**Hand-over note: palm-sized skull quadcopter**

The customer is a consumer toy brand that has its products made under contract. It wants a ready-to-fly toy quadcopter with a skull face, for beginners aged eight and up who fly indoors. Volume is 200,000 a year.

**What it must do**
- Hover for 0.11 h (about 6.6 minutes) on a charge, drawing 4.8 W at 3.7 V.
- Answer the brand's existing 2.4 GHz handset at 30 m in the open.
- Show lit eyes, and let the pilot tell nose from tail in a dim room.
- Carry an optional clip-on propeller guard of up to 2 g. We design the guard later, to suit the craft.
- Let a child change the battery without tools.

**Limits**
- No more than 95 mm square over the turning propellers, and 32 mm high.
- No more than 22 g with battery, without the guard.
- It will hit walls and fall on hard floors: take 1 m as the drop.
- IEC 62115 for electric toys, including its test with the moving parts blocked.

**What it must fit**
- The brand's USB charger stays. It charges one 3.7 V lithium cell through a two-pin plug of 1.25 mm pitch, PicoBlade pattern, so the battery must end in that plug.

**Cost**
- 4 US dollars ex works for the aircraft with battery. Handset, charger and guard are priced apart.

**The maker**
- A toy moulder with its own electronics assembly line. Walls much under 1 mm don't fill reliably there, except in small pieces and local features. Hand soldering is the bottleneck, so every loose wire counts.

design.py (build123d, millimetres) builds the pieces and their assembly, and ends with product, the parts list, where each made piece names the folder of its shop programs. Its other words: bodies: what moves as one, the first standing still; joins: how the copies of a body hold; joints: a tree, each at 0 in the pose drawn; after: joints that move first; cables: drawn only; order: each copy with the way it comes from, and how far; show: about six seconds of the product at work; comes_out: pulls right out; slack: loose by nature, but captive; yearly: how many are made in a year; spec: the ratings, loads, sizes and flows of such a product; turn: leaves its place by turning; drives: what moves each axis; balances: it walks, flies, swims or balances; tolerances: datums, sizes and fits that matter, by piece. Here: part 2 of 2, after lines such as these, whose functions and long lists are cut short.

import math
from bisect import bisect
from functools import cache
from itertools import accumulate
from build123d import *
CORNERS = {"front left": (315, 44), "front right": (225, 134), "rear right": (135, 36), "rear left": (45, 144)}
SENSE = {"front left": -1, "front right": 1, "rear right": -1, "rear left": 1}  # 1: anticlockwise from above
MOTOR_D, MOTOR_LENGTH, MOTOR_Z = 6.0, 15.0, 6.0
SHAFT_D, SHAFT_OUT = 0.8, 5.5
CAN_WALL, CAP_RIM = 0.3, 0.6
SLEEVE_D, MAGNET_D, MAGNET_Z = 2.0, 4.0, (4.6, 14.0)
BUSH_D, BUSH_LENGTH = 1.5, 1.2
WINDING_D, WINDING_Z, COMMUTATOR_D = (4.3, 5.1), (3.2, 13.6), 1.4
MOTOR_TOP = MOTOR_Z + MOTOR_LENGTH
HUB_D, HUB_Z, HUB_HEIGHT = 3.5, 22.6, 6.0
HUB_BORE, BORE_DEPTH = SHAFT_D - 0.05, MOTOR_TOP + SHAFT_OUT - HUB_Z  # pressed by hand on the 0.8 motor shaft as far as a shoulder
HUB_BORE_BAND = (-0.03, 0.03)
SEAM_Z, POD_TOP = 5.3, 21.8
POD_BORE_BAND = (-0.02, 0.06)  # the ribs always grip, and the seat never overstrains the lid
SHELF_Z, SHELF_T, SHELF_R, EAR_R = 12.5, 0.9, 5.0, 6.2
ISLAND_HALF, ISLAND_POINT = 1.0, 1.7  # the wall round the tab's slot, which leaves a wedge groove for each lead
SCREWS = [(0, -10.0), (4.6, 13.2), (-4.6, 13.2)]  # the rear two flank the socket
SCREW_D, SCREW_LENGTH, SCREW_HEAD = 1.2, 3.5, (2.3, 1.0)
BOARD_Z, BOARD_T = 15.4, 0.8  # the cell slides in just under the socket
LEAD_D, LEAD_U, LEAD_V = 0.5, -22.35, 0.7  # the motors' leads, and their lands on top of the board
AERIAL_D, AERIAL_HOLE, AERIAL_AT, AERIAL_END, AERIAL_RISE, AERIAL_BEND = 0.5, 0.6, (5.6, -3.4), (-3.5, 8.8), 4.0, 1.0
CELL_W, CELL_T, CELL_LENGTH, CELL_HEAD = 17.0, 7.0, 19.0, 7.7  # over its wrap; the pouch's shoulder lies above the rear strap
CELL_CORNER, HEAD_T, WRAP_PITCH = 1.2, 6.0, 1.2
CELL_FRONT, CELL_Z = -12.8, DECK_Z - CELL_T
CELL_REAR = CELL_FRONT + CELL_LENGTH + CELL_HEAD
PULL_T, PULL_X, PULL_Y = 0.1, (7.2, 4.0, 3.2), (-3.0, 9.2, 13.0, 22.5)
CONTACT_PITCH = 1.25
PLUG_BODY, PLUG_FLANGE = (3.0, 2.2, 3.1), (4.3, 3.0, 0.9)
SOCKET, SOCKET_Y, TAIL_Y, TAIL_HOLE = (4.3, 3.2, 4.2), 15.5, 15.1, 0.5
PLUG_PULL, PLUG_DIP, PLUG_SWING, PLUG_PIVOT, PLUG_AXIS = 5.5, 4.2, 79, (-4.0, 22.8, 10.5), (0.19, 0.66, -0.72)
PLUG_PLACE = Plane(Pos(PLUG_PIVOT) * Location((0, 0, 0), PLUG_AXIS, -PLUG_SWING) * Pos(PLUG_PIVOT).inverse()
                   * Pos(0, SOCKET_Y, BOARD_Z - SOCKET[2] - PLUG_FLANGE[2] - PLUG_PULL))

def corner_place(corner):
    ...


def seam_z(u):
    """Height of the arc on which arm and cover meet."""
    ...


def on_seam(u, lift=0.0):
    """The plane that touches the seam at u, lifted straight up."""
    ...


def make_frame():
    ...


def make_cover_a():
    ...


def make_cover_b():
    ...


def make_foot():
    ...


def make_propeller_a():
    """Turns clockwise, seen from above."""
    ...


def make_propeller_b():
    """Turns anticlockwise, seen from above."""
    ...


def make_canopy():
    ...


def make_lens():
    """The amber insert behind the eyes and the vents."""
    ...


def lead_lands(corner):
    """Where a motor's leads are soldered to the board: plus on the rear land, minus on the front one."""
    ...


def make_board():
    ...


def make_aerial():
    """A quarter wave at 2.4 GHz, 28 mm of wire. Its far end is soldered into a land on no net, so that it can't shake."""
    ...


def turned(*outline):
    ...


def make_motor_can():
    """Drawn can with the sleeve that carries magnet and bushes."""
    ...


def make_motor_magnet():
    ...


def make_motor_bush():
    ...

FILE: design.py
def make_motor_cap():
    """End cap with its two brushes; its floor takes the shaft's thrust."""
    inner = MOTOR_D / 2 - CAN_WALL
    with BuildPart() as part:
        add(turned((0, 0), (MOTOR_D / 2 - 0.05, 0), (MOTOR_D / 2 - 0.05, CAP_RIM), (inner, CAP_RIM), (inner, WINDING_Z[0] - 0.4),
                   (inner - 0.6, WINDING_Z[0] - 0.4), (inner - 0.6, CAP_RIM + 0.2), (0, CAP_RIM + 0.2)))
        with PolarLocations(COMMUTATOR_D / 2 + 0.06, 2):
            with Locations((0, 0.9, 2.0)):
                Box(0.1, 2.6, 0.7)
    return part.part


def make_motor_shaft():
    r, tip = SHAFT_D / 2, MOTOR_LENGTH + SHAFT_OUT
    return turned((0, CAP_RIM + 0.22), (r, CAP_RIM + 0.4), (r, tip - 0.15), (r - 0.15, tip), (0, tip))


def make_motor_winding():
    """The self-supporting copper cup, with the commutator under it."""
    (inner, outer), (low, high) = WINDING_D, WINDING_Z
    return turned((SHAFT_D / 2, 1.3), (COMMUTATOR_D / 2, 1.3), (COMMUTATOR_D / 2, low), (outer / 2, low), (outer / 2, high), (inner / 2, high),
                  (inner / 2, low + 0.8), (SHAFT_D / 2, low + 0.8))


def make_cell():
    with BuildPart() as part:
        with BuildSketch(Plane.XY.offset(-CELL_T / 2)) as plan:
            Rectangle(CELL_W, CELL_LENGTH, align=(Align.CENTER, Align.MIN))
            fillet(plan.vertices().group_by(Axis.Y)[0], 2 * CELL_CORNER - 0.2)
        extrude(amount=CELL_T)
        fillet([e for e in part.edges() if abs(e.center().Z) > 1 and e.center().Y < CELL_LENGTH - 1], 1.2)
        # the wrap's filaments run along the underside and up the nose
        with BuildSketch(Plane.YZ.offset(-5 * WRAP_PITCH - 0.15)):
            with Locations((0.08, 0)):
                Rectangle(2 * CELL_LENGTH, CELL_T + 1, align=(Align.CENTER, Align.CENTER))
                RectangleRounded(2 * CELL_LENGTH, CELL_T - 0.16, 1.12, align=(Align.MIN, Align.CENTER), mode=Mode.SUBTRACT)
            split(bisect_by=Plane.XZ)
        with GridLocations(WRAP_PITCH, 0, 11, 1, align=(Align.MIN, Align.CENTER)):
            add(extrude(amount=0.3, mode=Mode.PRIVATE), mode=Mode.SUBTRACT)
        # the pouch's side seams, folded flat
        with Locations(*[(side * CELL_W / 2, 2 * CELL_CORNER, -1.2) for side in (1, -1)]):
            Box(0.3, CELL_LENGTH, 0.3, align=(Align.CENTER, Align.MIN, Align.CENTER), mode=Mode.SUBTRACT)
    return part.part


def make_cell_head():
    """The protection board, taped over the cell's tabs."""
    with BuildPart() as part:
        with BuildSketch(Plane.XZ):
            RectangleRounded(CELL_W - 0.2, HEAD_T, 1.4)
        extrude(amount=-CELL_HEAD)
        fillet(part.faces().sort_by(Axis.Y)[-1].edges(), 0.9)
        with BuildSketch(Plane.YZ.offset(-5 * WRAP_PITCH - 0.15)) as band:
            RectangleRounded(2 * CELL_HEAD + 0.16, HEAD_T + 0.16, 0.98)
            split(bisect_by=Plane.YZ)
        with GridLocations(WRAP_PITCH, 0, 11, 1, align=(Align.MIN, Align.CENTER)):
            add(extrude(amount=0.3, mode=Mode.PRIVATE))
    return part.part


def make_pull_tab():
    """Its legs pass the rear strap's ramp on both sides; the free end keeps to the right, clear of the plug."""
    (outer, inner, free), (start, bridge, back, end) = PULL_X, PULL_Y
    with BuildPart() as part:
        with BuildSketch() as plan:
            Polygon((-outer, start), (-inner, start), (-inner, bridge), (inner, bridge), (inner, start), (outer, start),
                    (outer, back), (-free, back), (-free, end), (-outer, end), align=None)
            fillet(plan.vertices(), 0.8)
        extrude(amount=-PULL_T)
    return part.part


def make_plug():
    """PicoBlade 51021 housing, 2 ways; the leads enter at z = 0."""
    low = (Align.CENTER, Align.CENTER, Align.MIN)
    length = PLUG_FLANGE[2] + PLUG_BODY[2]
    with BuildPart() as part:
        with Locations((0, (PLUG_FLANGE[1] - PLUG_BODY[1]) / 2, 0)):
            Box(*PLUG_FLANGE, align=low)
        Box(*PLUG_BODY[:2], length, align=low)
        chamfer(part.faces().sort_by(Axis.Z)[-1].edges(), 0.25)
        with Locations((0, PLUG_BODY[1] / 2, PLUG_FLANGE[2])):
            Box(0.8, 0.7, PLUG_BODY[2] - 0.8, align=low)
        with Locations(*[(side * CONTACT_PITCH / 2, 0, length) for side in (1, -1)]):
            Box(0.6, 0.7, 5, mode=Mode.SUBTRACT)
            with Locations((0, -PLUG_BODY[1] / 2, -1.7)):
                Box(0.7, 0.5, 1.8, mode=Mode.SUBTRACT)
    return part.part


def make_socket():
    """Upright header for the PicoBlade plug, 2 ways, with two side feet; it hangs under the board, mouth down."""
    high = (Align.CENTER, Align.CENTER, Align.MAX)
    floor = PLUG_BODY[2] + 0.1 - SOCKET[2]
    with BuildPart() as part:
        Box(*SOCKET, align=high)
        with Locations((0, 0.3, 0)):
            Box(SOCKET[0] + 2.6, SOCKET[1] - 1.2, 1.6, align=high)
        with Locations((0, 0, floor)):
            Box(PLUG_BODY[0] + 0.1, PLUG_BODY[1] + 0.1, SOCKET[2], align=high, mode=Mode.SUBTRACT)
            with Locations((0, SOCKET[1] / 2, -0.6)):
                Box(0.9, 1.2, SOCKET[2], align=high, mode=Mode.SUBTRACT)
            with Locations(*[(side * CONTACT_PITCH / 2, 0, 0) for side in (1, -1)]):
                Box(0.35, 0.45, 2.2, align=high)
        with Locations(*[(side * CONTACT_PITCH / 2, TAIL_Y - SOCKET_Y, BOARD_T + 0.4) for side in (1, -1)]):
            Box(0.3, 0.3, BOARD_T + 0.4, align=high)
    return part.part


def make_screw():
    r, (head, high) = SCREW_D / 2, SCREW_HEAD
    with BuildPart() as part:
        add(turned((0, -SCREW_LENGTH), (0.1, -SCREW_LENGTH), (r, 0.95 - SCREW_LENGTH), (r, 0), (head / 2, 0), (head / 2, 0.55), (head / 2 - 0.4, high), (0, high)))
        with Locations((0, 0, high)):
            Box(1.2, 0.3, 1.1, mode=Mode.SUBTRACT)
            Box(0.3, 1.2, 1.1, mode=Mode.SUBTRACT)
    return part.part


if __name__ == "__main__":
    arm = {corner: corner_place(corner) for corner in CORNERS}
    rotor = {corner: Location(arm[corner].position + Vector(0, 0, HUB_Z), (0, 0, blades)) for corner, (_, blades) in CORNERS.items()}
    motors = [place * Pos(0, 0, MOTOR_Z) for place in arm.values()]
    can, magnet, bush, cap, shaft, winding = make_motor_can(), make_motor_magnet(), make_motor_bush(), make_motor_cap(), make_motor_shaft(), make_motor_winding()
    cover_a, cover_b, propeller_a, propeller_b = make_cover_a(), make_cover_b(), make_propeller_a(), make_propeller_b()
    foot, screw = make_foot(), make_screw()
    assembly = Compound(children=[
        Location() * make_frame(),  # Frame-1
        Location() * make_canopy(),  # Canopy-1
        Location() * make_lens(),  # Lens-1
        arm["front left"] * cover_a,  # Red arm cover A-1
        arm["front right"] * cover_b,  # Red arm cover B-1
        arm["rear right"] * cover_a,  # Orange arm cover A-1
        arm["rear left"] * cover_b,  # Orange arm cover B-1
        *[place * foot for place in arm.values()],  # Foot
        rotor["front left"] * propeller_a,  # Red propeller A-1
        rotor["front right"] * propeller_b,  # Red propeller B-1
        rotor["rear right"] * propeller_a,  # White propeller A-1
        rotor["rear left"] * propeller_b,  # White propeller B-1
        *[place * can for place in motors],  # Motor can
        *[place * magnet for place in motors],  # Motor magnet
        *[place * Pos(0, 0, z) * bush for place in motors for z in (MAGNET_Z[0], MOTOR_LENGTH + 0.5 - BUSH_LENGTH)],  # Motor bush
        *[place * cap for place in motors],  # Motor end cap
        *[place * shaft for place in motors],  # Motor shaft
        *[place * winding for place in motors],  # Motor winding
        Pos(0, 0, BOARD_Z) * make_board(),  # Flight board-1
        Pos(*AERIAL_AT, BOARD_Z) * make_aerial(),  # Aerial-1
        Pos(0, SOCKET_Y, BOARD_Z) * make_socket(),  # Battery socket-1
        *[Pos(x, y, BOARD_Z + BOARD_T) * screw for x, y in SCREWS],  # Board screw
        Pos(0, CELL_FRONT, CELL_Z + CELL_T / 2) * make_cell(),  # Cell-1
        Pos(0, CELL_FRONT + CELL_LENGTH, CELL_Z + CELL_T / 2) * make_cell_head(),  # Cell protection-1
        Pos(0, 0, CELL_Z) * make_pull_tab(),  # Pull tab-1
        Location(PLUG_PLACE) * make_plug(),  # Battery plug-1
    ])


def motor_lead(corner, land, colour):
    """From the end cap through the cup, up its own groove in the arm, out of the well and over the board's edge onto its land."""
    place = Plane(corner_place(corner))
    v = place.to_local_coords(Vector(land)).Y
    groove, rise, top = math.copysign(ISLAND_HALF + LEAD_D / 2 - 0.03, v), -19.5, BOARD_Z + BOARD_T + LEAD_D / 2
    way = [((0.9, v, MOTOR_Z), (0, 0, -1)), ((-0.7, v / 2, SEAM_Z - 1.1), (-1, 0, 0)),
           *(((u, across, seam_z(u) + lift), on_seam(u).x_dir * -1)
             for u, across, lift in ((-4.5, v, -0.2), (-9.0, groove, 0.35), (-11.6, groove, 0.35), (-14.0, groove, 0.35), (-17.9, v, 0.6))),
           ((rise, v, 13.0), (0, 0, 1)), ((rise, v, top - 1.6), (0, 0, 1)), ((rise - 1.6, v, top), (-1, 0, 0)), ((LEAD_U, v, top), (-1, 0, 0))]
    return {"d": LEAD_D, "finish": f"{colour} plastic",
            "through": [["frame", [*place.from_local_coords(point)], [*place.from_local_coords(heading) - place.origin]] for point, heading in way]}


def battery_lead(side, colour):
    """From the cell's rear left corner, in a loop behind the tail, to the plug."""
    apart = side * CONTACT_PITCH / 2
    return {"d": 1.2, "finish": f"{colour} plastic", "through": [
        ["frame", [CELL_W / 2 - 2 + apart, CELL_REAR, CELL_Z + CELL_T / 2], [0.6, 0.75, -0.25]],
        ["frame", [13.6 + apart, 21.4 + apart, 5.8], [0.1, 0.9, 0.3]],
        ["plug", [*PLUG_PLACE.from_local_coords((apart, 0, 0))], [*PLUG_PLACE.z_dir]]]}


NUMBERED = list(enumerate(CORNERS, 1))
PROPELLERS = ["Red propeller A-1", "Red propeller B-1", "White propeller A-1", "White propeller B-1"]
COVERS = ["Red arm cover A-1", "Red arm cover B-1", "Orange arm cover A-1", "Orange arm cover B-1"]
MOTOR = "coreless brushed motor 615, 6 x 15 mm, 3.7 V 0.7 A, 14000 rpm/V, 2.2 ohm, 0.8 mm shaft"
BATTERY = "lithium polymer cell 701725, 3.7 V 150 mAh 25C, 50C for 10 s, with protection board, 26 AWG silicone lead, 1.25 mm plug and pull tab of polyester tape"
product = {
    "name": "Mini Skull quadcopter",
    "yearly": 200000,
    "pieces": {
        "Frame": {"folder": "frame", "material": "ABS", "finish": "black plastic"},
        "Canopy": {"folder": "canopy", "material": "ABS", "finish": "#e0182d plastic"},
        "Lens": {"folder": "lens", "material": "SAN", "finish": "#5a2410 plastic"},
        # the covers are tinted but clear, so that the lamps show through; their finish gives the tint only
        "Red arm cover A": {"folder": "cover_a", "material": "PC", "finish": "#e8401c plastic"},
        "Red arm cover B": {"folder": "cover_b", "material": "PC", "finish": "#e8401c plastic"},
        "Orange arm cover A": {"folder": "cover_a", "material": "PC", "finish": "#f58a14 plastic"},
        "Orange arm cover B": {"folder": "cover_b", "material": "PC", "finish": "#f58a14 plastic"},
        "Foot": {"folder": "foot", "material": "foam", "finish": "black foam"},
        "Red propeller A": {"folder": "propeller_a", "material": "PP", "finish": "#fa2828 plastic"},
        "Red propeller B": {"folder": "propeller_b", "material": "PP", "finish": "#fa2828 plastic"},
        "White propeller A": {"folder": "propeller_a", "material": "PP", "finish": "white plastic"},
        "White propeller B": {"folder": "propeller_b", "material": "PP", "finish": "white plastic"},
        "Flight board": {"folder": "board", "material": "FR4", "finish": "green plastic"},
        "Aerial": {"folder": "aerial", "material": "copper", "finish": "copper"},
        "Motor can": {"bought": MOTOR, "material": "steel", "finish": "chrome", "grams": 0.68},
        "Motor magnet": {"bought": MOTOR, "material": "steel", "finish": "blackened steel", "grams": 0.6},
        "Motor bush": {"bought": MOTOR, "material": "sintered bronze", "finish": "bronze", "grams": 0.01},
        "Motor end cap": {"bought": MOTOR, "material": "PA6", "finish": "white plastic", "grams": 0.05},
        "Motor shaft": {"bought": MOTOR, "material": "steel", "finish": "steel", "grams": 0.08},
        "Motor winding": {"bought": MOTOR, "material": "copper", "finish": "copper", "grams": 0.27},
        "Battery socket": {"bought": "PicoBlade socket, upright, 2 ways, 1.25 mm pitch", "material": "PA6", "finish": "#e9e0d2 plastic", "grams": 0.08},
        "Board screw": {"bought": "TAPPING 1.2x3.5"},
        "Cell": {"bought": BATTERY, "finish": "aluminium", "grams": 3.8},
        "Cell protection": {"bought": BATTERY, "finish": "#d9b020 plastic", "grams": 0.4},
        "Pull tab": {"bought": BATTERY, "finish": "white plastic", "grams": 0.02},
        "Battery plug": {"bought": BATTERY, "material": "PA6", "finish": "white plastic", "grams": 0.1},
    },
    # the core pins of hubs and pods are ground to size after the first shots, so that every shaft and can is gripped
    "tolerances": {"Frame": {"features": [{"at": [*corner_place(corner).position + Vector(0, 0, SHELF_Z)], "size": [*POD_BORE_BAND]} for corner in CORNERS]},
                   **{copy.removesuffix("-1"): {"features": [{"at": [0, 0, BORE_DEPTH / 2], "size": [*HUB_BORE_BAND]}]} for copy in PROPELLERS}},
    "balances": True,
    "bodies": {"frame": ["Frame-1"], "plug": ["Battery plug-1"],
               **{f"{corner} rotor": [f"Motor shaft-{n}", f"Motor winding-{n}", PROPELLERS[n - 1]] for n, corner in NUMBERED}},
    "joins": [*[[f"Motor can-{n}", "Frame-1", "press"] for n, _ in NUMBERED],
              *[[PROPELLERS[n - 1], f"Motor shaft-{n}", "press"] for n, _ in NUMBERED],
              # two loops snap over each pod's catches; the tab also sticks between its slot's ribs
              *[[cover, "Frame-1", "snap"] for cover in COVERS],
              *[[f"Foot-{n}", COVERS[n - 1], "glue"] for n, _ in NUMBERED],
              ["Canopy-1", "Frame-1", "snap"], ["Lens-1", "Canopy-1", "glue"],
              # the straps spring aside as the cell goes in: the front one stays 0.3 down and presses with 8 N, the rear one catches 0.4 behind the pouch's shoulder
              ["Cell-1", "Frame-1", "snap"],
              ["Pull tab-1", "Cell-1", "glue"],
              ["Cell protection-1", "Cell-1", "solder"], ["Battery socket-1", "Flight board-1", "solder"], ["Aerial-1", "Flight board-1", "solder"]],
    "joints": [*[{"name": f"{corner} rotor", "type": "hinge", "on": "frame", "moves": f"{corner} rotor",
                  "at": [*corner_place(corner).position + Vector(0, 0, MOTOR_TOP)], "axis": [0, 0, SENSE[corner]]} for corner in CORNERS],
               {"name": "plug", "type": "turn-slide", "on": "frame", "moves": "plug", "at": [*PLUG_PIVOT], "axis": [0, 0, 1], "about": [*PLUG_AXIS],
                "range": {"slide": [-PLUG_DIP, PLUG_PULL], "turn": [0, PLUG_SWING]}, "after": {"plug.slide": -PLUG_DIP}, "comes_out": True, "slack": True}],
    # Direct drive. The blades hover at 18,000 rpm on 0.19 mN m and 0.32 A; at full throttle they hold the motor to 27,000 rpm,
    # 0.4 mN m and 0.65 A, and the four lift 40 g. Speed is the motor's own under a light load, 0.2 mN m
    "drives": [{"joint": f"{corner} rotor", "by": [f"Motor can-{n}", f"Motor shaft-{n}"], "rated": 0.0004, "peak": 0.0008, "speed": 42000 * 6, "brake": False}
               for n, corner in NUMBERED],
    # One rail: the cell, 3.7 V, through its protection board, its lead and the plug to socket J1: red to pin 2, black to pin 1.
    # It carries 1.3 A in hover, 2.6 A at full throttle and 4.7 A at the drives' peak torque; four blocked motors of 2.2 ohm would take 6.7 A,
    # or 6.2 A behind the circuit's own resistance. The cell gives 3.75 A steadily and 7.5 A for 10 s, and the board is laid for the blocked motors.
    # U1 reads the current on shunt R16: it narrows the pulses at 4.7 A, and stops the motors if a rotor stays blocked for 0.2 s.
    # There is no switch or stop button: pushing the plug home starts the craft, and pulling it cuts everything.
    # U1 keeps the rotors still until the handset's throttle is raised and lowered once, and stops them if its signal fails.
    # On the board, regulator U4 makes 3.0 V, 30 mA for controller U1, inertial sensor U2 and radio U3, whose aerial stands in AE1.
    # Motors M1 to M4 (front left, front right, rear right, rear left) hang on MOSFETs Q1 to Q4 (5 A each),
    # by two leads up their arms: red (plus) and blue for the clockwise pair, white (plus) and black for the other. No brakes, no encoders.
    # All six lamps are chips on the board: two behind the eyes, and D5 to D8, 5 mA each, under its corners, which shine down the wells
    # into the covers' roots. They burn while the cell is plugged in; U1 blinks the rear pair when it runs low.
    "cables": [*[motor_lead(corner, land, colour) for corner in CORNERS
                 for land, colour in zip(lead_lands(corner), ("red", "blue") if SENSE[corner] < 0 else ("white", "black"))],
               battery_lead(-1, "red"), battery_lead(1, "black")],
    "order": [{"put": ["Frame-1"]},
              *[{"put": [*(f"Motor {part}-{n}" for part in ("can", "magnet", "end cap", "shaft", "winding")), f"Motor bush-{2 * n - 1}", f"Motor bush-{2 * n}"],
                 "from": [0, 0, -1], "travel": 25} for n, _ in NUMBERED],
              # each pair of leads is pushed up through its well and pressed into the arm's two grooves
              {"group": "board", "steps": [{"put": ["Flight board-1"]},
                                           {"put": ["Battery socket-1"], "from": [0, 0, -1], "travel": 5},
                                           {"put": ["Aerial-1"], "from": [0, 0, 1], "travel": 5}]},
              {"put": ["@board"], "from": [0, 0, 1], "travel": 15},
              {"put": [f"Board screw-{n}" for n, _ in enumerate(SCREWS, 1)], "from": [0, 0, 1], "travel": 10},
              # the leads stand in the board's open corners; they are bent onto their lands and soldered from above
              {"put": COVERS, "from": [0, 0, -1], "travel": 12},
              {"put": [f"Foot-{n}" for n, _ in NUMBERED], "from": [0, 0, -1], "travel": 5},
              {"group": "skull", "steps": [{"put": ["Canopy-1"]}, {"put": ["Lens-1"], "from": [0, 0, -1], "travel": 16}]},
              {"put": ["@skull"], "from": [0, 0, 1], "travel": 18},
              {"put": PROPELLERS, "from": [0, 0, 1], "travel": 8},
              {"put": ["Cell-1", "Cell protection-1", "Pull tab-1", "Battery plug-1"], "from": [0, 1, 0], "travel": 36}],
    "show": [{"move": {"plug.slide": -PLUG_DIP, "plug.turn": PLUG_SWING / 4}, "seconds": 0.4},
             {"move": {"plug.slide": -PLUG_DIP / 2, "plug.turn": PLUG_SWING}, "seconds": 0.5},
             {"move": {"plug.slide": PLUG_PULL}, "seconds": 0.4},
             {"light": True, "seconds": 0.5},
             {"move": {f"{corner} rotor": 360 for corner in CORNERS}, "seconds": 1},
             {"move": {f"{corner} rotor": 2500 for corner in CORNERS}, "seconds": 3.5, "steady": True}],
    "spec": {"grams": 18, "volts": 3.7, "watts": 4.8, "run_hours": 0.11},
}
